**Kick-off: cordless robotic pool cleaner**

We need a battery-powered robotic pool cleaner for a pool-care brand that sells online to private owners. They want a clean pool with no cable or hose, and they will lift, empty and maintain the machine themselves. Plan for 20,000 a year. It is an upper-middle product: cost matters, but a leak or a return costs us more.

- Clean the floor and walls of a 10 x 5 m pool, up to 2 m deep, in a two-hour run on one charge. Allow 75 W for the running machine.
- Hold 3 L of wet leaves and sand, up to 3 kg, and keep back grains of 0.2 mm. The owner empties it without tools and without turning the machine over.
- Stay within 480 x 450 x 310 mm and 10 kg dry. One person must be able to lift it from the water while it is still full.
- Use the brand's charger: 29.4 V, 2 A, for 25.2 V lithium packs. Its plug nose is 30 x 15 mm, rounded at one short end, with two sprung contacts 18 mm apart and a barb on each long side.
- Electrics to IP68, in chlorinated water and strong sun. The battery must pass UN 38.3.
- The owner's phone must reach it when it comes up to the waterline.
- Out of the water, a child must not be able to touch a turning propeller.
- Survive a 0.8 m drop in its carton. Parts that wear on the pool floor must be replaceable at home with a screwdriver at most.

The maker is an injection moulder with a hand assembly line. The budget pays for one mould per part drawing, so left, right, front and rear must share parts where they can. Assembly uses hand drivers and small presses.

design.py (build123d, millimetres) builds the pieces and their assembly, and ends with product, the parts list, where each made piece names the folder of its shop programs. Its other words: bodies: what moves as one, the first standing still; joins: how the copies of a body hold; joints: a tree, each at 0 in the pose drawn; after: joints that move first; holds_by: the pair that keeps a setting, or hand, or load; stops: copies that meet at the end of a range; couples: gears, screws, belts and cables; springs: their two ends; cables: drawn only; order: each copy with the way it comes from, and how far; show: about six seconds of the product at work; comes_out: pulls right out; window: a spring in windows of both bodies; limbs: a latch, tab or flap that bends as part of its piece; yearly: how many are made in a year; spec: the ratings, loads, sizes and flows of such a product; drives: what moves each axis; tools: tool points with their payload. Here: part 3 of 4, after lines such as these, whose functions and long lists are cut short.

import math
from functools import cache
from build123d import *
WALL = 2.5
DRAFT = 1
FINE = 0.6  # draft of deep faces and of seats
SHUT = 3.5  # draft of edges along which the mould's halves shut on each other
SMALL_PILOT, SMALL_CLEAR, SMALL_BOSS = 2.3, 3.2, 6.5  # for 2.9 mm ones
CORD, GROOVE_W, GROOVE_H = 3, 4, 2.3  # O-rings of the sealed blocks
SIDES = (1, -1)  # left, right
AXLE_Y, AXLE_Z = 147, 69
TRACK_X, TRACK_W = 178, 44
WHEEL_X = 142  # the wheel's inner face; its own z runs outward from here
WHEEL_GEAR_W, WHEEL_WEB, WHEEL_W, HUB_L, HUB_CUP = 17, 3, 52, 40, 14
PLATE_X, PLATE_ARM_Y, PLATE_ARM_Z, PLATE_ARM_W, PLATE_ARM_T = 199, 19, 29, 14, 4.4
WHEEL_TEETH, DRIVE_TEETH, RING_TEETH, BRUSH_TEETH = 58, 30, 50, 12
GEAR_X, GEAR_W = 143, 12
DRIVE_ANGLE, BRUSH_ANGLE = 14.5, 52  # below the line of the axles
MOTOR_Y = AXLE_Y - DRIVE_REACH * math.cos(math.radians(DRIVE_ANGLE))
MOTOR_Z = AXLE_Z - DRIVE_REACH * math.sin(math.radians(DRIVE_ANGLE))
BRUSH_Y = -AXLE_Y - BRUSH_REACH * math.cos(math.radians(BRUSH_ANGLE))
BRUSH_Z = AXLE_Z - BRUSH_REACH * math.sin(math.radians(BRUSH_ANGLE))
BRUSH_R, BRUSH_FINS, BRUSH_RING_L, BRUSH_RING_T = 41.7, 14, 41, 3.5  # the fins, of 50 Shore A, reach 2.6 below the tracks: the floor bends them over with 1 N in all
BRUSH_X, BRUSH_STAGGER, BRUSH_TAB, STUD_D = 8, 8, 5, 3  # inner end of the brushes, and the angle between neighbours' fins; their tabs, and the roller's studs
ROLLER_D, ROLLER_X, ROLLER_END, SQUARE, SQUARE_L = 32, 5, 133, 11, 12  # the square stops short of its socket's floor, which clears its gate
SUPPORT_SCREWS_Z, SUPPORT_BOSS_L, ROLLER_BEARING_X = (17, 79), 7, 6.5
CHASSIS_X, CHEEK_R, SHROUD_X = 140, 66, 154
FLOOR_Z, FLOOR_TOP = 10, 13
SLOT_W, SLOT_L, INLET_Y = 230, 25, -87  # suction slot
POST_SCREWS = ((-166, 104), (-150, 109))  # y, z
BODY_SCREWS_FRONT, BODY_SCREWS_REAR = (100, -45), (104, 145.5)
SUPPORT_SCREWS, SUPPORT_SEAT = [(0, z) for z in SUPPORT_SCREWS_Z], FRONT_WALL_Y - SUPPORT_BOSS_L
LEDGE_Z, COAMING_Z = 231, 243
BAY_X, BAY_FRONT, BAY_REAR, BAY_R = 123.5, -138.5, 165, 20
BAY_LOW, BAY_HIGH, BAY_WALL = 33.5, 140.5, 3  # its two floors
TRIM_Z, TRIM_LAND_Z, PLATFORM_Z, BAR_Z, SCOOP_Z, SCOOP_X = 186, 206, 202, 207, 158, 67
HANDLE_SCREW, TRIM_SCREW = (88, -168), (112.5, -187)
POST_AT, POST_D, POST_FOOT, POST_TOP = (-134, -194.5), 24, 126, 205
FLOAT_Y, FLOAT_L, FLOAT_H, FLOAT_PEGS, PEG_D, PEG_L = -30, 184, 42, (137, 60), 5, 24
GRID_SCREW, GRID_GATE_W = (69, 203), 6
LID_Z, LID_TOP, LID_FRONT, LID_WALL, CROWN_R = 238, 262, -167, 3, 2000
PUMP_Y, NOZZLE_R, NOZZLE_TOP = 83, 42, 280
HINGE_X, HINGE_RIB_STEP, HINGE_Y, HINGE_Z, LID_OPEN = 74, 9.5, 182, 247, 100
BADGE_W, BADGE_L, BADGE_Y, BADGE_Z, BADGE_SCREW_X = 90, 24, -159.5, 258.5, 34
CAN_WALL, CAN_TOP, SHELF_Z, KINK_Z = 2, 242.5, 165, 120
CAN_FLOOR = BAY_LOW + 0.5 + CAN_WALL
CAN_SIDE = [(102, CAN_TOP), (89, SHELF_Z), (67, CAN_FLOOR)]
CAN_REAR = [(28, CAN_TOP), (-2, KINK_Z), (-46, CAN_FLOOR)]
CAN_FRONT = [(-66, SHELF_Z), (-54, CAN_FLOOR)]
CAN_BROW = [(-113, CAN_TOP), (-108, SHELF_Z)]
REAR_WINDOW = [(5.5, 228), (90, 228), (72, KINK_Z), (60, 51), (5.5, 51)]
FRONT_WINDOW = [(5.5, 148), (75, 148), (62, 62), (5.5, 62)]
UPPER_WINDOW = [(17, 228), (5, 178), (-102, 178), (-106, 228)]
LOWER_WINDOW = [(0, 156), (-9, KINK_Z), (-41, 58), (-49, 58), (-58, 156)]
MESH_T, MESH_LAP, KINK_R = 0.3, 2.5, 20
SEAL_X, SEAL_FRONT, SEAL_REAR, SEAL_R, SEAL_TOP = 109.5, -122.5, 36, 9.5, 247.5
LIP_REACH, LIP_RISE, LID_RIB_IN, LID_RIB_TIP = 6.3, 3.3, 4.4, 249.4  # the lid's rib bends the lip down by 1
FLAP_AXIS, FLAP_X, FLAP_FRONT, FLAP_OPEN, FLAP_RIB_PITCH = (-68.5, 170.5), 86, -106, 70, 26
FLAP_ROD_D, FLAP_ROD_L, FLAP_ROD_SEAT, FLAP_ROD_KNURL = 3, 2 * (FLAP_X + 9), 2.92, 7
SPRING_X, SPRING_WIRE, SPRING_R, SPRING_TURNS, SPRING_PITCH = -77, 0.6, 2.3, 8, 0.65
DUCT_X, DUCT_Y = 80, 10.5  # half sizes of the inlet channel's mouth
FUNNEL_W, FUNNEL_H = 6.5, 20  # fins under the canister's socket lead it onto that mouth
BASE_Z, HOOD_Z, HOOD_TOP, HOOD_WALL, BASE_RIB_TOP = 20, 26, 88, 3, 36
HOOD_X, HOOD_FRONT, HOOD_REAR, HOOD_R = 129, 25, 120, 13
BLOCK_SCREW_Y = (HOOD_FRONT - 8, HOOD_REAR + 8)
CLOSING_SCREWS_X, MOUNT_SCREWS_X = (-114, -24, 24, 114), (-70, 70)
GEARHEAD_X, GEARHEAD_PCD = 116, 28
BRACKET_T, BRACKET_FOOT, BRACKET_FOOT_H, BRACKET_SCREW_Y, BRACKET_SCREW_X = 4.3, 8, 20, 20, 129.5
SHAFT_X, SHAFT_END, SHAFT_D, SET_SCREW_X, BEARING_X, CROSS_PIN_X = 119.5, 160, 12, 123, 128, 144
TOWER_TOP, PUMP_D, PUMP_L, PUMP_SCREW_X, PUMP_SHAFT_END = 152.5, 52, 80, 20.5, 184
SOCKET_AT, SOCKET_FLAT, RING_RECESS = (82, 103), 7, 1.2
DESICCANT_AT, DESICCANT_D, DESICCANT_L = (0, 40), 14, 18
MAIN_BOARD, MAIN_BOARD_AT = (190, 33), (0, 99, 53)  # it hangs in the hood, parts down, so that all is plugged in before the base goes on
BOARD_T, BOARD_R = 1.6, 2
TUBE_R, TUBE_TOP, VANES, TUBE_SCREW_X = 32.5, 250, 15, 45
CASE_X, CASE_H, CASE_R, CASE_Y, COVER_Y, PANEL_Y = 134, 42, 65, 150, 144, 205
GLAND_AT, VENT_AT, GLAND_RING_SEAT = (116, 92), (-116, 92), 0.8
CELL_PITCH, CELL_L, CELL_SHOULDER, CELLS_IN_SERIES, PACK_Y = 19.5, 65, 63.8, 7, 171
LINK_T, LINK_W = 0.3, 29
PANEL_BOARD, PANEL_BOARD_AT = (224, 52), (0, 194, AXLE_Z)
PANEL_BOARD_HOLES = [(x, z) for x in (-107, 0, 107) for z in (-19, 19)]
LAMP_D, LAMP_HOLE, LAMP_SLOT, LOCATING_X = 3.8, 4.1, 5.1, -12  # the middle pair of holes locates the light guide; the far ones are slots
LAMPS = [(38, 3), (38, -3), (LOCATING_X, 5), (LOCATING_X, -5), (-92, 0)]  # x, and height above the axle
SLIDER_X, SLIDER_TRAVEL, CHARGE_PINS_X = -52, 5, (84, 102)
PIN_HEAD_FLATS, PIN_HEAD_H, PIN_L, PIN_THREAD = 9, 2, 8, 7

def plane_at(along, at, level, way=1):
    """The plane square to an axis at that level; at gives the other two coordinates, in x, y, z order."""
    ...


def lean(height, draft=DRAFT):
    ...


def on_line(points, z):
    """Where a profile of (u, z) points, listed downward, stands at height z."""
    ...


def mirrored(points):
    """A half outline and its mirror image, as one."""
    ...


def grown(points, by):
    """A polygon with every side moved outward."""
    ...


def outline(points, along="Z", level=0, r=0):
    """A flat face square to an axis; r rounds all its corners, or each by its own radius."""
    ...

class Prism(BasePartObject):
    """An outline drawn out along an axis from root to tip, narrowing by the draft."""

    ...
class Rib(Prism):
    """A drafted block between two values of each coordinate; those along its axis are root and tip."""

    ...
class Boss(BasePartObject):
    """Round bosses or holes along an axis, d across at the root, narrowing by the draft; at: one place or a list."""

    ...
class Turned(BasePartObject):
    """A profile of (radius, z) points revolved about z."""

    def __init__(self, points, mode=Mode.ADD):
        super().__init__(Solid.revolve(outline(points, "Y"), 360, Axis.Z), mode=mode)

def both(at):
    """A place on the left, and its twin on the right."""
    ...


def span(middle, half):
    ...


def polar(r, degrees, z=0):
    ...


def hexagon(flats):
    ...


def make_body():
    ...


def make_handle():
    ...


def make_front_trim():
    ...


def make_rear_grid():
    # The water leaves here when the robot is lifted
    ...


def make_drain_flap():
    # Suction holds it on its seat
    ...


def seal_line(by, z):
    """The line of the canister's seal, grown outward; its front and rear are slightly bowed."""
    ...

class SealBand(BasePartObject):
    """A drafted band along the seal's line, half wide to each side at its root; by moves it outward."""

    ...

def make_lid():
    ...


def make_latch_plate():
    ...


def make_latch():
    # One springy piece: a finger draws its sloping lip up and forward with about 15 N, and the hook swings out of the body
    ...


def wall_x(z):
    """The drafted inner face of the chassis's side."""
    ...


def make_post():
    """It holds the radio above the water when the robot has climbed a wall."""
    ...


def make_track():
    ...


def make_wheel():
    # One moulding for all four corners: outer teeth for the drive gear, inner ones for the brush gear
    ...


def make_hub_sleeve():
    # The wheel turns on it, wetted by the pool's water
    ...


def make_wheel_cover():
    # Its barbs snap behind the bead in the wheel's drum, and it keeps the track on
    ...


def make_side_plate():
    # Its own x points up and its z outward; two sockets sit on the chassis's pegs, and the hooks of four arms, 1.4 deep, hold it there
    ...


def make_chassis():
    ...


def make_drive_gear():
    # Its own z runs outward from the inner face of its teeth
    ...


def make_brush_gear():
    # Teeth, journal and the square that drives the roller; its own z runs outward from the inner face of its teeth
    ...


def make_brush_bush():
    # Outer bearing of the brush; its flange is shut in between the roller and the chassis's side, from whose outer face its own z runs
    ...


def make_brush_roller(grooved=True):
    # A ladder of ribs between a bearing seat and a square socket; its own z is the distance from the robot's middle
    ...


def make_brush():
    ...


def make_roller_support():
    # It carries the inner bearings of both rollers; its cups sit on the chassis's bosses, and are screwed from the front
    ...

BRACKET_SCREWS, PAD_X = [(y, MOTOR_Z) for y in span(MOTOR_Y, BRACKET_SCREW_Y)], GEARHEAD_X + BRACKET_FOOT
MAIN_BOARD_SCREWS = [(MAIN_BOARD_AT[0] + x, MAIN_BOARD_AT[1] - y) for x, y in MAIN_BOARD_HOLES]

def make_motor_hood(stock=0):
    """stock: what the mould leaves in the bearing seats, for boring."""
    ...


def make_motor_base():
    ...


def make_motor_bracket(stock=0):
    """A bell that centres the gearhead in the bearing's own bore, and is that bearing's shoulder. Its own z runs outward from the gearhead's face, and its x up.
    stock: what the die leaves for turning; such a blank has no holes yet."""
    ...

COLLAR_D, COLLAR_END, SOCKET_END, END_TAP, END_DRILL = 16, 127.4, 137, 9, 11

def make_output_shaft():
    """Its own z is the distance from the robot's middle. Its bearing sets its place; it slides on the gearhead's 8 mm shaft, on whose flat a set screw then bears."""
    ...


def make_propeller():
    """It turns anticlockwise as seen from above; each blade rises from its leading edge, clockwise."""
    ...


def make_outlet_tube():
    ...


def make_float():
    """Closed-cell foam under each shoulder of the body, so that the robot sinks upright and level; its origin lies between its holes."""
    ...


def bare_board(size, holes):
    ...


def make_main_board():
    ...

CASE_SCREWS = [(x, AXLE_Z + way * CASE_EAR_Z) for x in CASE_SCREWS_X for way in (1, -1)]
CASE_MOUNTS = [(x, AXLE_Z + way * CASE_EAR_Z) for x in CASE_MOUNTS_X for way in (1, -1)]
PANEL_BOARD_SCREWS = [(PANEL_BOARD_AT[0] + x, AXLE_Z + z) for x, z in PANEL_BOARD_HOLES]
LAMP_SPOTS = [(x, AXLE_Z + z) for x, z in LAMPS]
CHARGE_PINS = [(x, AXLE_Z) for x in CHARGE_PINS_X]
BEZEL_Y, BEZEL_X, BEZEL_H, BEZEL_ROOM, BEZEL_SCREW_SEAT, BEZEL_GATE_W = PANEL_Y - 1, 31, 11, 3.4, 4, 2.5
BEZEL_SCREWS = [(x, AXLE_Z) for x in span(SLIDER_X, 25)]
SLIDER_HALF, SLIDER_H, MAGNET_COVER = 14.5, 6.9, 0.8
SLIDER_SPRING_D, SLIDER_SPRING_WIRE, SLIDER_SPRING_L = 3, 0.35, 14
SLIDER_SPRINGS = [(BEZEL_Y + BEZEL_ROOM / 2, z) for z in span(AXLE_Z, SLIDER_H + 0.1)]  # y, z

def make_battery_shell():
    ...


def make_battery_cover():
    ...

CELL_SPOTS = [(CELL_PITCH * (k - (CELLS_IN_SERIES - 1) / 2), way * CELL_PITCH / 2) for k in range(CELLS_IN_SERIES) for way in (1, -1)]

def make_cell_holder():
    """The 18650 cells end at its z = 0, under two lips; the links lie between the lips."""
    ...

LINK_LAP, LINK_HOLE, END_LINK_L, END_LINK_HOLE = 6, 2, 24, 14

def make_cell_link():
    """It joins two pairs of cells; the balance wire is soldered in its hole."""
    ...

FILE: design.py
def make_end_link():
    """Its origin lies over the last pair of cells; the pack's lead is soldered in its hole."""
    with BuildPart() as link:
        with BuildSketch():
            with Locations((END_LINK_L / 2 - LINK_LAP, 0)):
                RectangleRounded(END_LINK_L, LINK_W, 2)
            with Locations((END_LINK_HOLE, 0)):
                Circle(LINK_HOLE / 2, mode=Mode.SUBTRACT)
        extrude(amount=LINK_T)
    return link.part


INSULATOR_HALF, INSULATOR_T, INSULATOR_HOLE = (79, LINK_W / 2 + 0.3), 0.5, 6
INSULATOR_HOLES = [(CELL_PITCH * (k - 2.5), 0) for k in (0, 2, 4)] + [(CELL_PITCH * (CELLS_IN_SERIES - 1) / 2 + END_LINK_HOLE, 0)]


def make_pack_insulator():
    """Self-adhesive fish paper over the links at one end of the pack; the leads run on it, and are soldered through its holes."""
    with BuildPart() as sheet:
        with BuildSketch():
            RectangleRounded(2 * INSULATOR_HALF[0], 2 * INSULATOR_HALF[1], 2)
            with Locations(*INSULATOR_HOLES):
                Circle(INSULATOR_HOLE / 2, mode=Mode.SUBTRACT)
        extrude(amount=INSULATOR_T)
    return sheet.part


def make_panel_board():
    return bare_board(PANEL_BOARD, PANEL_BOARD_HOLES)


def make_light_guide():
    inner, xs = PANEL_Y - HOOD_WALL, [x for x, _ in LAMPS]
    with BuildPart() as guide:
        Rib((min(xs) - 6, max(xs) + 6), (inner, inner - 2), span(AXLE_Z, 9), "Y", r=3)
        Boss(LAMP_SPOTS, LAMP_D, inner, PANEL_Y, "Y")
        Boss(BEZEL_SCREWS, SMALL_BOSS + 2.5, inner, inner - 2, "Y", 0, Mode.SUBTRACT)
    return guide.part


def drain_slots():
    """Sand is flushed out of the slider's bezel through these."""
    with BuildPart() as slots:
        for x in span(SLIDER_X, SLIDER_HALF + 2):
            Rib(span(x, 2.5), (BEZEL_Y, BEZEL_Y + BEZEL_ROOM - 0.4), span(AXLE_Z, BEZEL_H + 1), "Y", SHUT)
    return slots.part


def make_slider_bezel():
    """Two screws hold it, so that it comes off for cleaning."""
    roof = BEZEL_Y + BEZEL_ROOM
    with BuildPart() as bezel:
        Rib(span(SLIDER_X, BEZEL_X), (BEZEL_Y, BEZEL_Y + 4.8), span(AXLE_Z, BEZEL_H), "Y", 2, 8)
        Rib(span(SLIDER_X, SLIDER_HALF + SLIDER_TRAVEL + 0.5), (BEZEL_Y, roof), span(AXLE_Z, SLIDER_H + 0.3), "Y", r=1, mode=Mode.SUBTRACT)
        Rib(span(SLIDER_X, SLIDER_SPRING_L / 2 + 0.06), (BEZEL_Y, roof), span(AXLE_Z, SLIDER_H + 1.9), "Y", mode=Mode.SUBTRACT)  # windows of the springs
        add(drain_slots(), mode=Mode.SUBTRACT)
        Rib(span(SLIDER_X, 4 + SLIDER_TRAVEL), (BEZEL_Y + 2, BEZEL_Y + 6), span(AXLE_Z, 4.8), "Y", 0, 2, Mode.SUBTRACT)
        Boss(BEZEL_SCREWS, SMALL_CLEAR, BEZEL_Y, BEZEL_Y + 6, "Y", 0, Mode.SUBTRACT)
        Boss(BEZEL_SCREWS, 6.4, BEZEL_Y + 6, BEZEL_Y + BEZEL_SCREW_SEAT, "Y", mode=Mode.SUBTRACT)
    return bezel.part


def make_slider():
    """Hall sensors read its potted magnet through the wall. Each spring lies half in its window and half in the bezel's, and is squeezed either way: 3.5 N to leave the middle, 7.4 at the ends."""
    back, front = BEZEL_Y + 0.1, BEZEL_Y + BEZEL_ROOM - 0.2
    with BuildPart() as slider:
        Rib(span(SLIDER_X, SLIDER_HALF), (back, front), span(AXLE_Z, SLIDER_H), "Y", r=1)
        for _, z in SLIDER_SPRINGS:
            Rib(span(SLIDER_X, SLIDER_SPRING_L / 2), (back, front), span(z, SLIDER_SPRING_D / 2 + 0.1), "Y", -DRAFT, mode=Mode.SUBTRACT)
        Rib(span(SLIDER_X, 4.03), (front - 0.2, AXLE_Y + CASE_R - 0.5), span(AXLE_Z, 4.6), "Y", 2, 2)
        Boss((SLIDER_X, AXLE_Z), 6.15, back, back + MAGNET_COVER + 3, "Y", 0, Mode.SUBTRACT)
    return slider.part


def make_slider_spring():
    with BuildPart() as spring:
        with BuildSketch():
            Circle(SLIDER_SPRING_D / 2)
            Circle(SLIDER_SPRING_D / 2 - SLIDER_SPRING_WIRE, mode=Mode.SUBTRACT)
        extrude(amount=SLIDER_SPRING_L)
    return spring.part


PIN_HEAD_D = 10.6  # before the hexagon is trimmed


def make_charge_pin():
    """A sprung contact of the charger's plug bears on its head; M4."""
    with BuildPart() as pin:
        Turned([(0, -PIN_L), (1.6, -PIN_L), (2, 0.4 - PIN_L), (2, 0), (PIN_HEAD_D / 2, 0), (PIN_HEAD_D / 2, PIN_HEAD_H - 0.6), (PIN_HEAD_D / 2 - 1, PIN_HEAD_H), (0, PIN_HEAD_H)])
        Prism(hexagon(PIN_HEAD_FLATS), -PIN_L, PIN_HEAD_H, draft=0, mode=Mode.INTERSECT)
    return pin.part


# ---------------------------------------------------------------- inlet channel and canister

def duct(by):
    """The water's way from the suction slot up to the canister, grown by a wall."""
    levels = [(FLOOR_TOP + 2 + by / 2, SLOT_W / 2 + by, SLOT_L / 2 + by), (BAY_LOW - 6.5 + by, DUCT_X + 1.6 + by, DUCT_Y + 1.45 + by), (SHELF_Z - CAN_WALL + (not by), DUCT_X + by, DUCT_Y + by)]
    if by:  # the outside is tapered at the mouth
        z, x, y = levels.pop()
        levels += [(z - 3, x, y), (z, x - by / 2, y - by / 2)]
    with BuildPart() as way:
        loft([outline(mirrored([(x, INLET_Y - y), (x, INLET_Y + y)]), "Z", z, min(4 + by, y - DUCT_Y + 4)) for z, x, y in levels], ruled=True)
    return way.part


def make_inlet_channel():
    # It stands in the chassis's slot, and the body's floor holds it down
    with BuildPart() as channel:
        add(duct(2.2))
        Rib(span(0, SLOT_W / 2 + 6), span(INLET_Y, SLOT_L / 2 + 6), (FLOOR_TOP, FLOOR_TOP + 3.1), r=10)
        Rib(span(0, SLOT_W / 2 + 2), span(INLET_Y, SLOT_L / 2 + 2), (FLOOR_TOP, FLOOR_Z), r=6.8)
        for side in SIDES:
            Rib((side * (DUCT_X + 2.5), side * (SLOT_W / 2 - 8)), span(INLET_Y, 1.1), (FLOOR_TOP + 3, BAY_LOW - BAY_WALL))
        add(duct(0), mode=Mode.SUBTRACT)
        Rib(span(0, SLOT_W / 2 + 0.1), span(INLET_Y, SLOT_L / 2 + 0.1), (FLOOR_Z - 0.7, FLOOR_TOP + 2), r=4.1, mode=Mode.SUBTRACT)
    return channel.part


@cache
def basket(by=0, top=CAN_TOP + 10):
    """The inside of the canister, grown by a wall."""
    over = lambda line: (on_line(line, CAN_TOP + 20), CAN_TOP + 20)
    with BuildPart() as form:
        Prism(grown(mirrored([over(CAN_SIDE), *CAN_SIDE[1:]]), by), -200, 200, "Y", 0)
        Prism(grown([over(CAN_REAR), *CAN_REAR[1:], *CAN_FRONT[::-1], CAN_BROW[1], over(CAN_BROW)], by), -200, 200, "X", 0, [0, KINK_R + by, 0, 0, 0, 0, 0], Mode.INTERSECT)
        Rib((-200, 200), (-200, 200), (top, 300), draft=0, mode=Mode.SUBTRACT)
    return form.part


def mesh_outline(window):
    """The mesh behind a pair of windows, with its lap."""
    return grown(mirrored(window[1:-1]), MESH_LAP)


def wall_plane(edge, side=0):
    """The middle plane of the mesh on a wall of the canister; its y runs up the wall from the wall's top. side 0 is the front wall."""
    (u0, z0), (u1, z1) = edge
    if side:
        up = Vector(side * (u0 - u1), 0, z0 - z1).normalized()
        return Plane(Vector(side * u0, 0, z0), x_dir=(0, 1, 0), z_dir=Vector(0, 1, 0).cross(up)).offset(side * MESH_T / 2)
    up = Vector(0, u0 - u1, z0 - z1).normalized()
    return Plane(Vector(0, u0, z0), x_dir=(1, 0, 0), z_dir=Vector(1, 0, 0).cross(up)).offset(MESH_T / 2)


def laid_flat(points, edge):
    (u0, z0), (u1, z1) = edge
    return [(u, (z - z0) * math.hypot(u0 - u1, z0 - z1) / (z0 - z1)) for u, z in points]


FLAT_MESH = {
    "upper": laid_flat(grown(UPPER_WINDOW, MESH_LAP), CAN_SIDE[:2]),
    "lower": laid_flat(grown(LOWER_WINDOW, MESH_LAP), CAN_SIDE[1:]),
    "front": laid_flat(mesh_outline(FRONT_WINDOW), CAN_FRONT),
}


def flat_mesh(name):
    with BuildPart() as mesh:
        Prism(FLAT_MESH[name], -MESH_T / 2, MESH_T / 2, draft=0, r=1)
    return mesh.part


def make_upper_mesh():
    return flat_mesh("upper")


def make_lower_mesh():
    return flat_mesh("lower")


def make_front_mesh():
    return flat_mesh("front")


def make_rear_mesh():
    with BuildPart() as mesh:
        add(basket(MESH_T))
        add(basket(), mode=Mode.SUBTRACT)
        Prism(mesh_outline(REAR_WINDOW), CAN_REAR[-1][0], 60, "Y", 0, mode=Mode.INTERSECT)
    return mesh.part


def meshes():
    """The six panels where they lie in the canister."""
    return [make_rear_mesh(), wall_plane(CAN_FRONT) * make_front_mesh(), *[wall_plane(edge, side) * panel for side in SIDES for edge, panel in ((CAN_SIDE[:2], make_upper_mesh()), (CAN_SIDE[1:], make_lower_mesh()))]]


def windows(way):
    """The windows of one wall, as blocks that run outward from inside the canister."""
    with BuildPart() as cut:
        if way in SIDES:
            for window in (UPPER_WINDOW, LOWER_WINDOW):
                Prism(window, way * 60, way * 250, "X", 0, 1.5)
        else:
            window, end = (REAR_WINDOW, 250) if way == "rear" else (FRONT_WINDOW, -250)
            for side in SIDES:
                Prism([(side * x, z) for x, z in window], -50, end, "Y", 0, 1.5)
    return cut.part

def make_canister():
    rim, x, y, mouth = CAN_TOP - WALL, DUCT_X + 2.7, DUCT_Y + 2.7, SHELF_Z - 6
    with BuildPart() as socket:  # for the inlet channel
        fin, low = FUNNEL_W + 1.8, (SHELF_Z - 1, mouth - FUNNEL_H)
        Rib(span(0, x + 1.9), span(INLET_Y, y + 1.9), (SHELF_Z - 1, SHELF_Z - 9), r=8.6)
        Rib(span(0, x + fin - 0.3), span(INLET_Y, 1.1), low, draft=FINE)
        for at in (0, *span(0, DUCT_X - 2)):
            Rib(span(at, 1.1), (INLET_Y - y - fin, CAN_FRONT[0][0] + 2), low, draft=FINE)
        loft([outline(mirrored([(x + by, INLET_Y - y - by), (x + by, INLET_Y + y + by)]), "Z", z, 6.7) for by, z in ((FUNNEL_W, mouth - FUNNEL_H), (0, mouth), (-0.1, SHELF_Z - CAN_WALL))], ruled=True, mode=Mode.SUBTRACT)
    with BuildPart() as canister:
        add(basket(CAN_WALL, rim + 1))
        loft([seal_line(3, rim), seal_line(2.95, CAN_TOP)], ruled=True)
        for side in SIDES:  # finger loops
            Prism([(side * x, y) for x, y in ((44, 30), (105, 30), (105, 93), (52, 93))], rim, CAN_TOP, draft=0, r=[0, 0, 11, 11])
            Prism([(side * x, y) for x, y in ((55, 56), (98, 56), (98, 85), (58, 85))], rim - 1, CAN_TOP + 1, draft=0, r=7, mode=Mode.SUBTRACT)
            for x in (53.5, 100.5):  # ribs under them
                Rib(span(side * x, 1), (24, 84), (rim + 0.5, rim - 11))
            Boss(FLAP_AXIS, 8, side * (FLAP_X + 2), side * (FLAP_X + 9), "X")
        SealBand(1, CAN_TOP - 0.5, CAN_TOP + 3.5)
        add(socket.part)
        add(basket(), mode=Mode.SUBTRACT)
        for side in SIDES:  # cheeks of the flap
            Rib((side * (FLAP_X + 0.2), side * (FLAP_X + 4.4)), (FLAP_AXIS[0] - 4, CAN_FRONT[0][0] - 0.1), (SHELF_Z - 0.5, FLAP_AXIS[1] + 3.5))
        with BuildPart():  # the middle bar closes over the mesh
            add(basket(MESH_T))
            add(basket(-1), mode=Mode.SUBTRACT)
            Rib(span(0, REAR_WINDOW[0][0]), (CAN_FRONT[0][0] - 0.2, 50), (CAN_FLOOR - 1, CAN_TOP - 6), draft=0, mode=Mode.INTERSECT)
        Rib(span(0, DUCT_X), span(INLET_Y, DUCT_Y), (SHELF_Z - 4, SHELF_Z + 1), draft=0, r=4, mode=Mode.SUBTRACT)
        for way in (*SIDES, "rear", "front"):
            add(windows(way), mode=Mode.SUBTRACT)
        add(meshes(), mode=Mode.SUBTRACT)
        Boss(FLAP_AXIS, FLAP_ROD_SEAT, -120, 120, "X", 0, Mode.SUBTRACT)
    return canister.part


def make_canister_seal():
    """Its lip leans inward, so that the pressure across the mesh shuts it."""
    top = SEAL_TOP + LIP_RISE
    with BuildPart() as seal:
        for levels, how in (
            ([(2.8, CAN_TOP), (2.7, SEAL_TOP)], Mode.ADD),
            ([(-1, SEAL_TOP), (0.7 - LIP_REACH, top)], Mode.ADD),
            ([(-2.7, CAN_TOP), (-2.8, SEAL_TOP - 0.1), (-LIP_REACH, top - 0.5), (0.05 - LIP_REACH, top)], Mode.SUBTRACT),
        ):
            loft([seal_line(by, z) for by, z in levels], ruled=True, mode=how)
        SealBand(0.85, CAN_TOP - 0.5, CAN_TOP + 3.6, mode=Mode.SUBTRACT)
    return seal.part


FLAP_TOP = SHELF_Z + 1.8


def make_inlet_flap():
    y, z = FLAP_AXIS
    edge = Vector(CAN_FRONT[0]) - Vector(FLAP_AXIS)
    tail = edge.X * math.sin(math.radians(FLAP_OPEN)) + edge.Y * math.cos(math.radians(FLAP_OPEN))  # it meets the shelf's edge when the flap is open
    with BuildPart() as flap:
        Prism(mirrored([(FLAP_X, FLAP_FRONT), (FLAP_X, y - 0.5)]), SHELF_Z, FLAP_TOP, r=[2, 0, 0, 2])
        for k in range(6):
            Rib(span(FLAP_RIB_PITCH * (k - 2.5), 0.6), (FLAP_FRONT + 1.5, y - 3), (FLAP_TOP - 0.5, FLAP_TOP + 1.5))
        Rib(span(SPRING_X + 1.3, 0.7), (y - 9, y - 0.7), (FLAP_TOP - 0.5, z - 1.7))  # keeps the spring beside the ear
        for side in SIDES:
            with BuildPart():  # an ear with its tail
                Prism([(y - 12, SHELF_Z + 0.5), (y - 0.6, SHELF_Z + 0.5), (y + 3.2, z + tail), (y + 7.5, z + tail), (y + 7.5, z + 1.6), (y + 1.5, z + 3.6), (y - 2.5, z + 3.6)], side * (FLAP_X - 4), side * (FLAP_X + 1), "X", 0)
                Rib((side * (FLAP_X - 2.7), side * (FLAP_X - 0.05)), span(y, 15), (SHELF_Z, z + 4), mode=Mode.INTERSECT)
        Boss(FLAP_AXIS, 3.3, -100, 100, "X", 0, Mode.SUBTRACT)
    return flap.part


def make_flap_rod():
    """One end is knurled, and grips in the canister."""
    with BuildPart() as rod:
        Cylinder(FLAP_ROD_D / 2, FLAP_ROD_L)
        chamfer(rod.edges().filter_by(GeomType.CIRCLE), 0.3)
    return rod.part


SPRING_LEGS = ((-86.5, 17), (-133, 9))  # where each leg leaves the coil, in degrees, and its length: on the flap, on the shelf's edge
SPRING_HOOK_R, SPRING_HOOK_L = 1.6, 3
SPRING_COIL = SPRING_PITCH * (SPRING_TURNS + (SPRING_LEGS[1][0] - SPRING_LEGS[0][0]) % 360 / 360)
SPRING_TIPS = [polar(SPRING_R, a, z) + polar(length, a + way) for (a, length), way, z in zip(SPRING_LEGS, (-90, 90), (0, -SPRING_COIL))]


def make_flap_spring():
    """Torsion spring; its own x is the robot's y, its y the robot's z, and its coil runs toward -z."""
    (a, long), (b, short) = SPRING_LEGS
    wire, coil = SPRING_WIRE / 2, SPRING_COIL
    start, end, heading = polar(SPRING_R, a), polar(SPRING_R, b, -coil), polar(1, a - 90)
    tip = start + heading * long
    with BuildPart() as spring:
        Turned([(SPRING_R - wire - 0.02, wire + 0.02), (SPRING_R + wire + 0.02, wire + 0.02), (SPRING_R + wire + 0.02, -coil - wire - 0.02), (SPRING_R - wire - 0.02, -coil - wire - 0.02)])
        with BuildLine() as hooked:
            Line(start, tip)
            ThreePointArc(tip, tip + heading * SPRING_HOOK_R - Vector(0, 0, SPRING_HOOK_R), tip - Vector(0, 0, 2 * SPRING_HOOK_R))
            Line(tip - Vector(0, 0, 2 * SPRING_HOOK_R), tip - Vector(0, 0, 2 * SPRING_HOOK_R) - heading * SPRING_HOOK_L)
        with BuildSketch(Plane(start, z_dir=heading)):
            Circle(wire)
        sweep(path=hooked.line)
        with BuildSketch(Plane(end, z_dir=polar(1, b + 90))):
            Circle(wire)
        extrude(amount=short)
    return spring.part


# ---------------------------------------------------------------- bought parts

def pan_screw(d, length, head, high, point):
    with BuildPart() as screw:
        Turned([(0, -length), (d / 2 - point / 2, -length), (d / 2, point - length), (d / 2, 0), (head / 2, 0), (head / 2, 0.55 * high), (0.32 * head, high), (0, high)])
        with BuildSketch(Plane.XY.offset(high)):  # cross recess
            Rectangle(0.5 * head, 0.12 * head)
            Rectangle(0.12 * head, 0.5 * head)
        extrude(amount=-0.55 * high, mode=Mode.SUBTRACT)
    return screw.part


def make_tapping_screw(d, length):
    return pan_screw(d, length, 1.9 * d, 0.83 * d, 0.8 * d)


def make_machine_screw(d, length):
    return pan_screw(d, length, *{3: (5.6, 2.4), 4: (8, 3.1)}[d], 0.12 * d)


def make_flanged_screw(length):
    """ISO 7380-2 M4; its flange covers an O-ring."""
    with BuildPart() as screw:
        Turned([(0, -length), (1.75, -length), (2, 0.5 - length), (2, 0), (4.7, 0), (4.7, 0.8), (3.6, 0.8), (3, 1.7), (1.9, 2.2), (0, 2.2)])
        with BuildSketch(Plane.XY.offset(2.2)):
            RegularPolygon(1.25, 6, major_radius=False)
        extrude(amount=-1.5, mode=Mode.SUBTRACT)
    return screw.part


def make_set_screw():
    with BuildPart() as screw:
        Turned([(0, -5), (1.55, -5), (2, -4.5), (2, 0), (0, 0)])
        with BuildSketch():
            RegularPolygon(1, 6, major_radius=False)
        extrude(amount=-2, mode=Mode.SUBTRACT)
    return screw.part


def make_nut(d, flats, high):
    with BuildPart() as nut:
        with BuildSketch():
            RegularPolygon(flats / 2, 6, major_radius=False)
            Circle(d / 2, mode=Mode.SUBTRACT)
        extrude(amount=high)
    return nut.part


def make_dowel(d, length):
    with BuildPart() as pin:
        Boss((0, 0), d, 0, length, draft=0)
        chamfer(pin.edges().filter_by(GeomType.CIRCLE), d / 10)
    return pin.part


def make_grooved_pin():
    """ISO 8743, 4 x 24."""
    with BuildPart() as pin:
        add(make_dowel(4, 24))
        for k in range(3):
            Prism([tuple(polar(r, 120 * k + turn))[:2] for r, turn in ((1.6, 0), (2.2, -9), (2.2, 9))], 6, 18, draft=0, mode=Mode.SUBTRACT)
    return pin.part


def make_ring(bore, outside, width):
    with BuildPart() as part:
        Turned([(bore / 2, 0), (outside / 2, 0), (outside / 2, width), (bore / 2, width)])
    return part.part


def make_o_ring(bore, cord):
    with BuildPart() as seal:
        Torus((bore + cord) / 2, cord / 2)
    return seal.part


def make_long_o_ring(length, width, r):
    """A round O-ring as it lies in a groove with four corners."""
    with BuildPart() as seal:
        with BuildSketch(Plane.XZ) as cord:
            with Locations((length / 2, 0)):
                Circle(CORD / 2)
        sweep(cord.sketch, outline(mirrored([(length / 2, -width / 2), (length / 2, width / 2)]), r=r).outer_wire())
    return seal.part


def make_shaft_seal(d):
    """Type AS, 22 across and 7 wide; the lip with the stainless spring faces +z, toward the water, and grease is packed between it and the second lip."""
    r, h, w = d / 2, (22 - d) / 2, 7
    case = [(0.93, 0), (1, 0.1), (1, 0.9), (0.93, 1), (0.76, 1), (0.72, 0.95), (0.72, 0.28)]
    lip = [(0.3, 0.28), (0.25, 0.42), (0.3, 0.56), (0.4, 0.62), (0.4, 0.72), (0.36, 0.88), (0.3, 0.95), (0.23, 0.95), (0, 0.72), (0.17, 0.36), (0.17, 0.24), (0, 0.09), (0, 0.04), (0.22, 0)]
    with BuildPart() as seal:
        Turned([(r + a * h, b * w) for a, b in case] + [(r + a * w, b * w) for a, b in lip])
    return seal.part


GEARMOTOR_D = 36  # gearbox diameter
GEARMOTOR_MOTOR = 35.8  # motor diameter
GEARMOTOR_GEAR = 39.5  # gearbox length
GEARMOTOR_CAN = 57  # motor length behind it
GEARMOTOR_SHAFT = 8  # shaft diameter
GEARMOTOR_FLAT = 7  # shaft thickness at the flat
GEARMOTOR_CUT = 15  # length of the flat
GEARMOTOR_E = 20  # shaft length from the front face
GEARMOTOR_BOSS = 22  # centring boss diameter
GEARMOTOR_BH = 2.5  # centring boss height
GEARMOTOR_PCD = 28  # bolt circle
GEARMOTOR_N = 4  # tapped holes
GEARMOTOR_MS = 3  # thread of the holes
GEARMOTOR_DEEP = 7  # depth of the holes


def make_gearmotor_gearbox():
    with BuildPart() as box:
        with Locations((0, 0, -GEARMOTOR_GEAR / 2)):
            Cylinder(GEARMOTOR_D / 2, GEARMOTOR_GEAR)
        chamfer(box.edges(), 0.4)
        with BuildSketch(Plane.XY.offset(-GEARMOTOR_DEEP - 1), Plane.XY.offset(2 - GEARMOTOR_GEAR)):
            Circle(GEARMOTOR_D / 2)
            Circle(GEARMOTOR_D / 2 - 0.4, mode=Mode.SUBTRACT)
        extrude(amount=0.5, mode=Mode.SUBTRACT)  # joints of front cover, ring gear and motor flange
        with Locations((0, 0, GEARMOTOR_BH / 2)):
            Cylinder(GEARMOTOR_BOSS / 2, GEARMOTOR_BH)
        with PolarLocations(GEARMOTOR_PCD / 2, GEARMOTOR_N, 45):
            Cylinder(GEARMOTOR_MS / 2, 2 * GEARMOTOR_DEEP, mode=Mode.SUBTRACT)
        Cylinder(GEARMOTOR_SHAFT / 2 + 0.1, 2 * GEARMOTOR_DEEP, mode=Mode.SUBTRACT)
    return box.part


def make_gearmotor_motor():
    end = -GEARMOTOR_GEAR - GEARMOTOR_CAN
    with BuildPart() as motor:
        with Locations((0, 0, end + GEARMOTOR_CAN / 2)):
            Cylinder(GEARMOTOR_MOTOR / 2, GEARMOTOR_CAN)
        fillet(motor.edges().group_by(Axis.Z)[0], GEARMOTOR_MOTOR * 0.03)
        with Locations((0, 0, end + GEARMOTOR_CAN * 0.45)):
            Cylinder(GEARMOTOR_MOTOR / 2 + 0.08, GEARMOTOR_CAN * 0.6)  # flux ring rolled round the can
        with Locations((0, 0, end - 1)):
            Cylinder(GEARMOTOR_MOTOR * 0.16, 2)  # rear bearing
        with Locations((GEARMOTOR_MOTOR * 0.33, 0, end - 2.5), (-GEARMOTOR_MOTOR * 0.33, 0, end - 2.5)):
            Box(0.5, GEARMOTOR_MOTOR * 0.09, 7)  # terminals
    return motor.part


def make_gearmotor_shaft():
    with BuildPart() as shaft:
        with Locations((0, 0, (GEARMOTOR_E - GEARMOTOR_DEEP) / 2)):
            Cylinder(GEARMOTOR_SHAFT / 2, GEARMOTOR_E + GEARMOTOR_DEEP)
        chamfer(shaft.edges().group_by(Axis.Z)[-1], 0.4)
        with Locations((GEARMOTOR_FLAT, 0, GEARMOTOR_E - GEARMOTOR_CUT / 2)):
            Box(GEARMOTOR_SHAFT, GEARMOTOR_SHAFT, GEARMOTOR_CUT, mode=Mode.SUBTRACT)  # the flat
    return shaft.part


GEARHEAD_HOLES = [tuple(polar(GEARHEAD_PCD / 2, 45 + 90 * k))[:2] for k in range(4)]
DRIVE_MOTOR_L, TERMINAL_R = GEARMOTOR_GEAR + GEARMOTOR_CAN, 12
PUMP_FACE = TOWER_TOP - 3.5


def make_pump_motor():
    r = PUMP_D / 2
    with BuildPart() as motor:
        Turned([(0, -10), (4.1, -10), (4.1, 2), (11, 2), (11, 0), (r - 0.6, 0), (r, -0.6), (r, -9), (r - 0.4, -9.5), (r, -10), (r, 14 - PUMP_L), (r - 0.4, 13.5 - PUMP_L), (r, 13 - PUMP_L), (r, 1.5 - PUMP_L), (r - 1.5, -PUMP_L), (0, -PUMP_L)])
        Boss(both((PUMP_SCREW_X, 0)), 4, 0, -8, draft=0, mode=Mode.SUBTRACT)
        with Locations(*[(x, 16, -PUMP_L - 2.5) for x in (-TERMINAL_R / 2, TERMINAL_R / 2)]):
            Box(0.8, 4.8, 7)
    return motor.part


def make_pump_shaft():
    end = PUMP_SHAFT_END - PUMP_FACE
    with BuildPart() as shaft:
        Turned([(0, -10), (4, -10), (4, end - 0.4), (3.6, end), (0, end)])
        Rib((3, 5), (-5, 5), (end - 15, end), draft=0, mode=Mode.SUBTRACT)
        Boss((0, 0), 4, end, end - 10, draft=0, mode=Mode.SUBTRACT)
    return shaft.part


def make_cell():
    with BuildPart() as cell:
        Turned([(0, 0), (8.8, 0), (9.2, 0.5), (9.2, CELL_SHOULDER - 0.5), (8.8, CELL_SHOULDER), (3.3, CELL_SHOULDER), (3.3, CELL_L), (0, CELL_L)])
    return cell.part


def make_gland():
    with BuildPart() as gland:
        Turned([(3.2, -8), (6, -8), (6, 5.5), (8.3, 5.5), (8.3, 16), (6, 22), (3.2, 22)])
        add(make_nut(8, 15, 3.5))
    return gland.part


def make_vent():
    """Its cap has four side ports over a sprung valve."""
    with BuildPart() as vent:
        Turned([(3.5, -8), (6, -8), (6, 3), (8, 3), (8, 8), (7, 9), (0, 9), (0, 2), (3.5, 2)])
        add(make_nut(8, 17, 3))
        with PolarLocations(0, 4):
            with Locations((7.5, 0, 5.5)):
                Box(4, 6, 2.5, mode=Mode.SUBTRACT)
    return vent.part


def make_socket():
    """M12 panel socket with five contacts and a key; its M16 thread has a flat."""
    with BuildPart() as socket:
        Turned([(0, -15), (8, -15), (8, 0), (11, 0), (11, 4), (6, 4), (6, -5), (4.1, -5), (4.1, 3), (0, 3)])
        Rib((-9, 9), (SOCKET_FLAT, 9), (-16, -RING_RECESS), draft=0, mode=Mode.SUBTRACT)
        Boss([(0, 0), *[tuple(polar(2.75, 45 + 90 * k))[:2] for k in range(4)]], 1.4, -14, -19, draft=0)
    return socket.part


PLUG_H, PLUG_L = 24, 36


def make_plug():
    """Angled M12 plug, moulded on its lead, which leaves toward -y."""
    with BuildPart() as plug:
        Turned([(4.2, -4.5), (6, -4.5), (6, 4), (7.5, 4), (7.5, 14), (6.5, 14), (6.5, PLUG_H + 5), (5, PLUG_H + 6.8), (0, PLUG_H + 6.8), (0, 3.2), (4.2, 3.2)])
        Boss((0, PLUG_H), 12, 0, -PLUG_L, "Y", 2)
    return plug.part


def make_ring_terminal():
    with BuildPart() as terminal:
        with BuildSketch():
            Circle(4)
            with Locations((4, 0)):
                Rectangle(8, 2.8)
            Circle(2.15, mode=Mode.SUBTRACT)
        extrude(amount=0.75)
        Boss((0, 2.15), 4.3, 7, 17, "X", 0)
    return terminal.part


def make_disc(d, high):
    with BuildPart() as disc:
        Boss((0, 0), d, 0, high, draft=0)
    return disc.part


RADIO_Z, RADIO_L = 146, 50


def make_radio():
    with BuildPart() as radio:
        Turned([(0, 0), (9.2, 0), (9.2, RADIO_L - 1), (8.2, RADIO_L), (0, RADIO_L)])
    return radio.part


def make_desiccant():
    with BuildPart() as capsule:
        Boss((0, 0), DESICCANT_D, 0, DESICCANT_L, draft=0)
        chamfer(capsule.edges().filter_by(GeomType.CIRCLE), 0.6)
    return capsule.part


def make_thermistor():
    """A film on the side of a cell."""
    with BuildPart() as film:
        Turned([(9.2, -6), (9.8, -6), (9.8, 6), (9.2, 6)])
        Rib((-11, 0), (-2.5, 2.5), (-6, 6), draft=0, mode=Mode.INTERSECT)
    return film.part


# ---------------------------------------------------------------- where the pieces sit

def facing(along, at, level, way=1):
    return plane_at(along, at, level, way).location


def across(side, x, y, z, turn=0):
    """A place on the left or right side whose own z points outward and whose x points up, before the turn."""
    return Plane((side * x, y, z), x_dir=(0, 0, 1), z_dir=(side, 0, 0)).location * Rot(0, 0, turn)


def wheel_turn(side, y):
    """A wheel's first tooth points along the robot, away from its middle, and lies between two lugs."""
    return -math.copysign(90, side * y)


def on_motor(side, x):
    """On a drive motor's axis, turned so that the gear's teeth mesh and the set screw points down."""
    toward, ratio, pitch = side * (90 + DRIVE_ANGLE), WHEEL_TEETH / DRIVE_TEETH, 360 / DRIVE_TEETH
    return across(side, x, MOTOR_Y, MOTOR_Z, 180 - pitch / 2 + (toward + (toward - wheel_turn(side, AXLE_Y)) * ratio) % pitch)


def on_brush(side, x):
    """On the brush's axis, turned so that the gear's teeth mesh; at rest the seam is down, where the floor bends no fin."""
    toward, ratio, pitch = side * (90 + BRUSH_ANGLE), RING_TEETH / BRUSH_TEETH, 360 / BRUSH_TEETH
    return across(side, x, BRUSH_Y, BRUSH_Z, 180 - pitch / 2 + (toward - (toward - wheel_turn(side, -AXLE_Y)) * ratio) % pitch)


def on_pack(x, end, tail=0):
    """On the upper (1) or lower (-1) ends of the cells."""
    return facing("Z", (x, PACK_Y), AXLE_Z + end * CELL_L / 2, end) * Rot(0, 0, tail)


WHEELS = [(side, y) for side in SIDES for y in (AXLE_Y, -AXLE_Y)]  # left rear, left front, right rear, right front
COLUMNS = [x for x, _ in CELL_SPOTS[::2]]
LINKS = [((a + b) / 2, -1 if k % 2 else 1) for k, (a, b) in enumerate(zip(COLUMNS, COLUMNS[1:]))]
BRUSH_RINGS = [Pos(0, 0, BRUSH_X), Pos(0, 0, BRUSH_X + 2 * BRUSH_RING_L) * Rot(180, 0, 0), Pos(0, 0, BRUSH_X + 2 * BRUSH_RING_L)]
CASE_INSIDE, TERMINAL_T, WASHER_T = PANEL_Y - HOOD_WALL, 0.75, 0.5
CELLS = [Pos(x, PACK_Y + y, AXLE_Z) * Rot(180 * (k // 2 % 2), 0, 0) * Pos(0, 0, -CELL_L / 2) for k, (x, y) in enumerate(CELL_SPOTS)]

if __name__ == "__main__":
    wheel, sleeve, wheel_cover, track, side_plate = make_wheel(), make_hub_sleeve(), make_wheel_cover(), make_track(), make_side_plate()
    roller, brush, brush_gear, bush, drive_gear = make_brush_roller(), make_brush(), make_brush_gear(), make_brush_bush(), make_drive_gear()
    gearhead, motor, motor_shaft, bracket, output_shaft = make_gearmotor_gearbox(), make_gearmotor_motor(), make_gearmotor_shaft(), make_motor_bracket(), make_output_shaft()
    cell, holder, link, end_link, small_ring = make_cell(), make_cell_holder(), make_cell_link(), make_end_link(), make_o_ring(4, 1.5)
    short, screw, long = (make_tapping_screw(4, length) for length in (12, 16, 25))
    small, m3, m4 = make_tapping_screw(2.9, 9.5), make_machine_screw(3, 10), make_machine_screw(4, 10)
    assembly = Compound(children=[
        Pos() * make_chassis(),  # Chassis-1
        Pos() * make_body(),  # Body-1
        *[facing("Z", at, BAY_LOW) * screw for at in both(BODY_SCREWS_FRONT)],  # Front body screw
        *[facing("Z", at, BAY_HIGH) * short for at in both(BODY_SCREWS_REAR)],  # Rear body screw
        Pos() * make_handle(),  # Handle-1
        *[facing("Z", at, TRIM_Z - WALL, -1) * screw for at in both(HANDLE_SCREW)],  # Handle screw
        Pos() * make_front_trim(),  # Front trim-1
        *[facing("Z", at, TRIM_Z - WALL, -1) * screw for at in both(TRIM_SCREW)],  # Trim screw
        Pos() * make_rear_grid(),  # Rear grid-1
        *[facing("Y", at, BAY_REAR - lean(COAMING_Z + 4 - at[1]), -1) * screw for at in both(GRID_SCREW)],  # Grid screw
        Pos() * make_drain_flap(),  # Drain flap-1
        Pos() * make_lid(),  # Lid-1
        *[across(side, HINGE_X - 12, HINGE_Y, HINGE_Z) * make_grooved_pin() for side in SIDES],  # Hinge pin
        Pos() * make_latch_plate(),  # Latch plate-1
        Pos() * make_latch(),  # Latch-1
        *[facing("Z", at, BADGE_Z - LID_WALL - 3, -1) * small for at in both((BADGE_SCREW_X, BADGE_Y))],  # Latch screw
        Pos() * make_post(),  # Post-1
        *[facing("X", at, 3.42 - wall_x(POST_FOOT) - lean(POST_FOOT - at[1], FINE)) * short for at in POST_SCREWS],  # Post screw
        Pos(*POST_AT, RADIO_Z) * make_radio(),  # Radio-1
        *[Pos(side * TRACK_X, 0, AXLE_Z) * track for side in SIDES],  # Track
        *[across(side, WHEEL_X, y, AXLE_Z, wheel_turn(side, y)) * wheel for side, y in WHEELS],  # Wheel
        *[across(side, WHEEL_X, y, AXLE_Z) * sleeve for side, y in WHEELS],  # Hub sleeve
        *[across(side, WHEEL_X + HUB_CUP + WALL, y, AXLE_Z) * screw for side, y in WHEELS],  # Hub screw
        *[across(side, WHEEL_X, y, AXLE_Z) * wheel_cover for side, y in WHEELS],  # Wheel cover
        *[across(side, PLATE_X, 0, AXLE_Z) * side_plate for side in SIDES],  # Side plate
        Pos() * make_roller_support(),  # Roller support-1
        *[facing("Y", at, SUPPORT_SEAT - WALL, -1) * short for at in SUPPORT_SCREWS],  # Support screw
        *[on_brush(side, ROLLER_BEARING_X) * make_ring(15, 17.9, 5) for side in SIDES],  # Roller bearing inner ring
        *[on_brush(side, ROLLER_BEARING_X) * make_ring(18.1, 24, 5) for side in SIDES],  # Roller bearing outer ring
        *[on_brush(side, 0) * roller for side in SIDES],  # Brush roller
        *[on_brush(side, 0) * place * brush for side in SIDES for place in BRUSH_RINGS],  # Brush
        *[across(side, CHASSIS_X, BRUSH_Y, BRUSH_Z) * bush for side in SIDES],  # Brush bush
        *[on_brush(side, GEAR_X) * brush_gear for side in SIDES],  # Brush gear
        *[on_brush(side, ROLLER_END + 2.5) * long for side in SIDES],  # Brush gear screw
        Pos() * make_motor_hood(),  # Motor hood-1
        Pos() * make_motor_base(),  # Motor base-1
        Pos(0, (HOOD_FRONT + HOOD_REAR) / 2, HOOD_Z - GROOVE_H / 2) * make_long_o_ring(2 * HOOD_X, HOOD_REAR - HOOD_FRONT, HOOD_R),  # Block O-ring-1
        *[facing("Z", (x, y), BASE_Z, -1) * screw for x in CLOSING_SCREWS_X for y in BLOCK_SCREW_Y],  # Block screw
        *[facing("Z", (x, y), BASE_Z - 3, -1) * long for x in MOUNT_SCREWS_X for y in BLOCK_SCREW_Y],  # Block mounting screw
        *[across(side, GEARHEAD_X, MOTOR_Y, MOTOR_Z, 90) * motor for side in SIDES],  # Drive motor
        *[across(side, GEARHEAD_X, MOTOR_Y, MOTOR_Z, 90) * gearhead for side in SIDES],  # Drive gearhead
        *[on_motor(side, GEARHEAD_X) * motor_shaft for side in SIDES],  # Drive motor shaft
        *[across(side, GEARHEAD_X, MOTOR_Y, MOTOR_Z) * bracket for side in SIDES],  # Motor bracket
        *[across(side, GEARHEAD_X, MOTOR_Y, MOTOR_Z) * Pos(*at, BRACKET_T) * m3 for side in SIDES for at in GEARHEAD_HOLES],  # Gearhead screw
        *[across(side, BRACKET_SCREW_X - RING_RECESS / 2, *at) * small_ring for side in SIDES for at in BRACKET_SCREWS],  # Bracket screw O-ring
        *[across(side, BRACKET_SCREW_X, *at) * make_flanged_screw(12) for side in SIDES for at in BRACKET_SCREWS],  # Bracket screw
        *[on_motor(side, 0) * output_shaft for side in SIDES],  # Output shaft
        *[on_motor(side, 0) * facing("X", (0, SET_SCREW_X), COLLAR_D / 2) * make_set_screw() for side in SIDES],  # Set screw
        *[on_motor(side, BEARING_X) * make_ring(12, 14.9, 5) for side in SIDES],  # Shaft bearing inner ring
        *[on_motor(side, BEARING_X) * make_ring(15.1, 21, 5) for side in SIDES],  # Shaft bearing outer ring
        *[on_motor(side, BEARING_X + 5.7) * make_shaft_seal(SHAFT_D) for side in SIDES],  # Drive seal
        *[on_motor(side, 0) * facing("Y", (0, CROSS_PIN_X), -10) * make_dowel(3, 20) for side in SIDES],  # Cross pin
        *[on_motor(side, GEAR_X) * drive_gear for side in SIDES],  # Drive gear
        *[on_motor(side, SHAFT_END + WALL) * m4 for side in SIDES],  # Drive gear screw
        Pos(0, PUMP_Y, PUMP_FACE) * make_pump_motor(),  # Pump motor-1
        Pos(0, PUMP_Y, PUMP_FACE) * make_pump_shaft(),  # Pump motor shaft-1
        *[Pos(*at, TOWER_TOP - RING_RECESS / 2) * small_ring for at in both((PUMP_SCREW_X, PUMP_Y))],  # Pump screw O-ring
        *[Pos(*at, TOWER_TOP) * make_flanged_screw(10) for at in both((PUMP_SCREW_X, PUMP_Y))],  # Pump screw
        Pos(0, PUMP_Y, TOWER_TOP + 1) * make_shaft_seal(8),  # Pump seal-1
        Pos(0, PUMP_Y, BAY_HIGH - BAY_WALL - CORD / 2 + 0.2) * make_o_ring(59, CORD),  # Tower O-ring-1
        Pos(0, PUMP_Y) * make_propeller(),  # Propeller-1
        Pos(0, PUMP_Y, PUMP_SHAFT_END + 3) * m4,  # Propeller screw-1
        Pos(0, PUMP_Y) * make_outlet_tube(),  # Outlet tube-1
        *[Pos(*at, BAY_HIGH + WALL) * short for at in both((TUBE_SCREW_X, PUMP_Y))],  # Tube screw
        facing("Z", MAIN_BOARD_AT[:2], MAIN_BOARD_AT[2], -1) * make_main_board(),  # Main board-1
        *[facing("Z", at, MAIN_BOARD_AT[2] - BOARD_T, -1) * small for at in MAIN_BOARD_SCREWS],  # Main board screw
        Pos(*DESICCANT_AT, BASE_Z + HOOD_WALL) * make_desiccant(),  # Desiccant-1
        *[Pos(*at, HOOD_TOP - RING_RECESS / 2) * make_o_ring(16, 1.5) for at in both(SOCKET_AT)],  # Socket O-ring
        *[Pos(*at, HOOD_TOP) * make_socket() for at in both(SOCKET_AT)],  # Socket
        *[facing("Z", at, HOOD_TOP - HOOD_WALL, -1) * make_nut(16, 19, 2.8) for at in both(SOCKET_AT)],  # Socket nut
        *[Pos(*at, HOOD_TOP) * make_plug() for at in both(SOCKET_AT)],  # Plug
        *[Pos(side * FLOAT_PEGS[0], FLOAT_Y, LEDGE_Z - WALL) * Rot(0, 0, 90 - 90 * side) * make_float() for side in SIDES],  # Float
        Pos() * make_battery_shell(),  # Battery shell-1
        Pos() * make_battery_cover(),  # Battery cover-1
        facing("Y", (0, AXLE_Z), CASE_Y - GROOVE_H / 2) * make_long_o_ring(2 * CASE_X - HOOD_WALL, 2 * CASE_H - HOOD_WALL, 8.5),  # Battery O-ring-1
        *[facing("Y", at, COVER_Y, -1) * screw for at in CASE_SCREWS],  # Battery screw
        *[facing("Y", at, CASE_Y + 3) * short for at in CASE_MOUNTS],  # Battery mounting screw
        *[place * cell for place in CELLS],  # Cell
        *[place * Pos(0, 0, CELL_SHOULDER) * make_ring(9, 17.5, 0.3) for place in CELLS],  # Cell ring
        *[on_pack(0, end) * holder for end in (1, -1)],  # Cell holder
        *[on_pack(x, end) * link for x, end in LINKS],  # Cell link
        *[on_pack(end * COLUMNS[-1], end, 90 - 90 * end) * end_link for end in (1, -1)],  # End link
        *[on_pack(0, end, 90 - 90 * end) * Pos(0, 0, LINK_T) * make_pack_insulator() for end in (1, -1)],  # Pack insulator
        Pos(COLUMNS[0], PACK_Y + CELL_PITCH / 2, AXLE_Z) * make_thermistor(),  # Thermistor-1
        facing("Y", PANEL_BOARD_AT[::2], PANEL_BOARD_AT[1]) * make_panel_board(),  # Panel board-1
        *[facing("Y", at, PANEL_BOARD_AT[1], -1) * make_tapping_screw(3, 8) for at in PANEL_BOARD_SCREWS],  # Panel board screw
        Pos() * make_light_guide(),  # Light guide-1
        Pos() * make_slider_bezel(),  # Slider bezel-1
        *[facing("Y", at, BEZEL_Y + BEZEL_SCREW_SEAT) * small for at in BEZEL_SCREWS],  # Bezel screw
        Pos() * make_slider(),  # Slider-1
        facing("Y", (SLIDER_X, AXLE_Z), BEZEL_Y + 0.1 + MAGNET_COVER) * make_disc(6, 3),  # Slider magnet-1
        facing("Y", (SLIDER_X, AXLE_Z), BEZEL_Y + 0.1) * make_disc(6.1, MAGNET_COVER),  # Magnet potting-1
        *[facing("X", at, SLIDER_X - SLIDER_SPRING_L / 2) * make_slider_spring() for at in SLIDER_SPRINGS],  # Slider spring
        *[facing("Y", at, PANEL_Y) * make_charge_pin() for at in CHARGE_PINS],  # Charge pin
        *[facing("Y", at, PANEL_Y - RING_RECESS / 2) * small_ring for at in CHARGE_PINS],  # Charge pin O-ring
        *[facing("Y", at, CASE_INSIDE, -1) * Rot(0, 0, -90) * make_ring_terminal() for at in CHARGE_PINS],  # Ring terminal
        *[facing("Y", at, CASE_INSIDE - TERMINAL_T, -1) * make_ring(4.3, 9, WASHER_T) for at in CHARGE_PINS],  # Charge pin washer
        *[facing("Y", at, CASE_INSIDE - TERMINAL_T - WASHER_T, -1) * make_nut(4, 7, 3.2) for at in CHARGE_PINS],  # Charge pin nut
        facing("Y", GLAND_AT, COVER_Y, -1) * make_gland(),  # Gland-1
        facing("Y", GLAND_AT, COVER_Y + GLAND_RING_SEAT / 2) * make_o_ring(12, 1),  # Gland O-ring-1
        facing("Y", GLAND_AT, COVER_Y + HOOD_WALL) * make_nut(12, 15, 2.8),  # Gland nut-1
        facing("Y", VENT_AT, COVER_Y, -1) * make_vent(),  # Vent-1

        facing("Y", VENT_AT, COVER_Y + GLAND_RING_SEAT / 2) * make_o_ring(12, 1),  # Vent O-ring-1
        facing("Y", VENT_AT, COVER_Y + HOOD_WALL) * make_nut(12, 15, 2.8),  # Vent nut-1
        Pos() * make_inlet_channel(),  # Inlet channel-1
        Pos() * make_canister(),  # Canister-1
        Pos() * make_rear_mesh(),  # Rear mesh-1
        wall_plane(CAN_FRONT).location * make_front_mesh(),  # Front mesh-1
        *[wall_plane(CAN_SIDE[:2], side).location * make_upper_mesh() for side in SIDES],  # Upper mesh
        *[wall_plane(CAN_SIDE[1:], side).location * make_lower_mesh() for side in SIDES],  # Lower mesh
        Pos() * make_canister_seal(),  # Canister seal-1
        Pos() * make_inlet_flap(),  # Inlet flap-1
        facing("X", FLAP_AXIS, 0) * make_flap_rod(),  # Flap rod-1
        facing("X", FLAP_AXIS, SPRING_X) * make_flap_spring(),  # Flap spring-1
    ])


# ---------------------------------------------------------------- product

def made(name, material, finish, **more):
    return {name: {"folder": name.lower().replace(" ", "_"), "material": material, "finish": finish, **more}}


def bought(what, *names, **more):
    return {name: {"bought": what, **more} for name in names}


def thread(male, d, pitch, start, end, at=(0, 0)):
    return {"male": male, "d": d, "pitch": pitch, "from": [*at, start], "to": [*at, end]}


def copies(name, *numbers):
    """Names of copies: those numbered, or a range of them."""
    return [f"{name}-{k}" for n in numbers for k in (n if isinstance(n, range) else [n])]


def put(names, way=None, travel=30, **more):
    return {"put": [names] if isinstance(names, str) else names, **({"from": list(way), "travel": travel} if way else {}), **more}


def hinge(name, moves, at, axis=(1, 0, 0), on="frame", **more):
    return {"name": name, "type": "hinge", "on": on, "moves": moves, "at": list(at), "axis": list(axis), **more}


def lead(d, colour, *corners, bend=3.3):
    """A cable on the frame along straight runs, its corners bent to a radius of so many diameters."""
    points = [Vector(p) for p in corners]
    ways = [(b - a).normalized() for a, b in zip(points, points[1:])]
    through = [(points[0], ways[0])]
    for corner, before, after in zip(points[1:], ways, ways[1:]):
        back = bend * d * math.tan(math.radians(before.get_angle(after) / 2))
        through += [(corner - before * back, before), (corner + after * back, after)]
    through.append((points[-1], ways[-1]))
    through = [b for a, b in zip([None] + through, through) if not a or (a[0] - b[0]).length > 0.5]
    return {"d": d, "finish": f"{colour} rubber", "through": [["frame", [round(v, 2) for v in at], [round(v, 3) for v in way]] for at, way in through]}


NAVY, BLACK, DARK = "#2b3150 plastic", "black plastic", "#2a2a2c plastic"
GEAR_MOTOR, PUMP_MOTOR = "planetary gear motor 36 mm, 24 V, 60 rpm, 3 N m", "brushed DC motor 52 mm, 24 V, 50 W, 2800 rpm, stainless shaft"
SOCKET = "circular connector M12 A, 5 pins, panel, front mount, 60 V, 4 A, stainless, IP68"
UP, DOWN, FRONT, REAR = (0, 0, 1), (0, 0, -1), (0, -1, 0), (0, 1, 0)
MESHES = ["Rear mesh-1", "Front mesh-1", *copies("Upper mesh", 1, 2), *copies("Lower mesh", 1, 2)]
HANDS = [(1, 1, "left"), (2, -1, "right")]  # number of the copy, side, name

MAIN_FACE, PANEL_BACK, SOCKET_TAIL, PUMP_TAIL = MAIN_BOARD_AT[2] - BOARD_T, PANEL_BOARD_AT[1], HOOD_TOP - 19, PUMP_FACE - PUMP_L - 6
PACK_END, END_HOLE_X, MOTOR_TAIL = CELL_L / 2 + LINK_T + INSULATOR_T, COLUMNS[-1] + END_LINK_HOLE, GEARHEAD_X - DRIVE_MOTOR_L - 6
PLUG_END = (SOCKET_AT[1] - PLUG_L, HOOD_TOP + PLUG_H)
LOOP_X, LOOP_TOP, LOOP_Z = 104, 59, 31  # the leads in the hood loop round the main board's edges, and come to their sockets from below


def drive_steps(n, side):
    """A gear motor goes into the hood from below, then outward until its bracket's nose is in the bore. The shaft gets its bearing on the bench, and comes from outside
    until that meets the nose; only then is it locked to the gearhead."""
    out, own = (side, 0, 0), Plane(on_motor(side, 0))
    screw_way, pin_way = (tuple(round(v, 5) for v in way) for way in (own.x_dir, own.y_dir))
    return [
        {"group": f"drive {n}", "steps": [
            put([f"Drive gearhead-{n}", f"Drive motor-{n}", f"Drive motor shaft-{n}"]),
            put(f"Motor bracket-{n}", out),
            put(copies("Gearhead screw", range(4 * n - 3, 4 * n + 1)), out),
        ]},
        put(f"@drive {n}", path=[[-side * 12, 0, 0], [0, 0, -70]]),
        put(copies("Bracket screw O-ring", 2 * n - 1, 2 * n), out, 10),
        put(copies("Bracket screw", 2 * n - 1, 2 * n), out, 30),
        {"group": f"shaft {n}", "steps": [put(f"Output shaft-{n}"), put([f"Shaft bearing inner ring-{n}", f"Shaft bearing outer ring-{n}"], out, 40)]},
        put(f"@shaft {n}", out, 50),
        put(f"Set screw-{n}", screw_way, 30),
        put(f"Drive seal-{n}", out, 40),
        put(f"Cross pin-{n}", pin_way, 30),
        put(f"Drive gear-{n}", out, 30),
        put(f"Drive gear screw-{n}", out, 20),
    ]


def roller_steps(n, side):
    return [
        {"group": f"roller {n}", "steps": [
            put(f"Brush roller-{n}"),
            *[put(f"Brush-{k}", in_place="wound") for k in (3 * n, 3 * n - 1, 3 * n - 2)],
            put([f"Roller bearing inner ring-{n}", f"Roller bearing outer ring-{n}"], (-side, 0, 0), 20),
        ]},
        put(f"@roller {n}", (side, 0, 0), 20),
    ]


def track_steps(n, side):
    out, pair = (side, 0, 0), (2 * n - 1, 2 * n)
    return [
        put(f"Brush gear-{n}", out, 45),
        put(f"Brush gear screw-{n}", out, 40),
        put(copies("Wheel", *pair), out, 60),
        put(copies("Hub sleeve", *pair), out, 60),
        put(copies("Hub screw", *pair), out, 40),
        put(f"Track-{n}", out, 60),
        put(copies("Wheel cover", *pair), out, 30),
        put(f"Side plate-{n}", out, 80),
    ]


product = {
    "name": "Cordless robotic pool cleaner",
    "yearly": 20000,
    "pieces": {
        **made("Chassis", "PP-GF30", DARK),
        **made("Body", "ASA", NAVY),
        **made("Handle", "ASA", "#dfe312 plastic"),
        **made("Front trim", "ASA", NAVY),
        **made("Rear grid", "ASA", DARK),
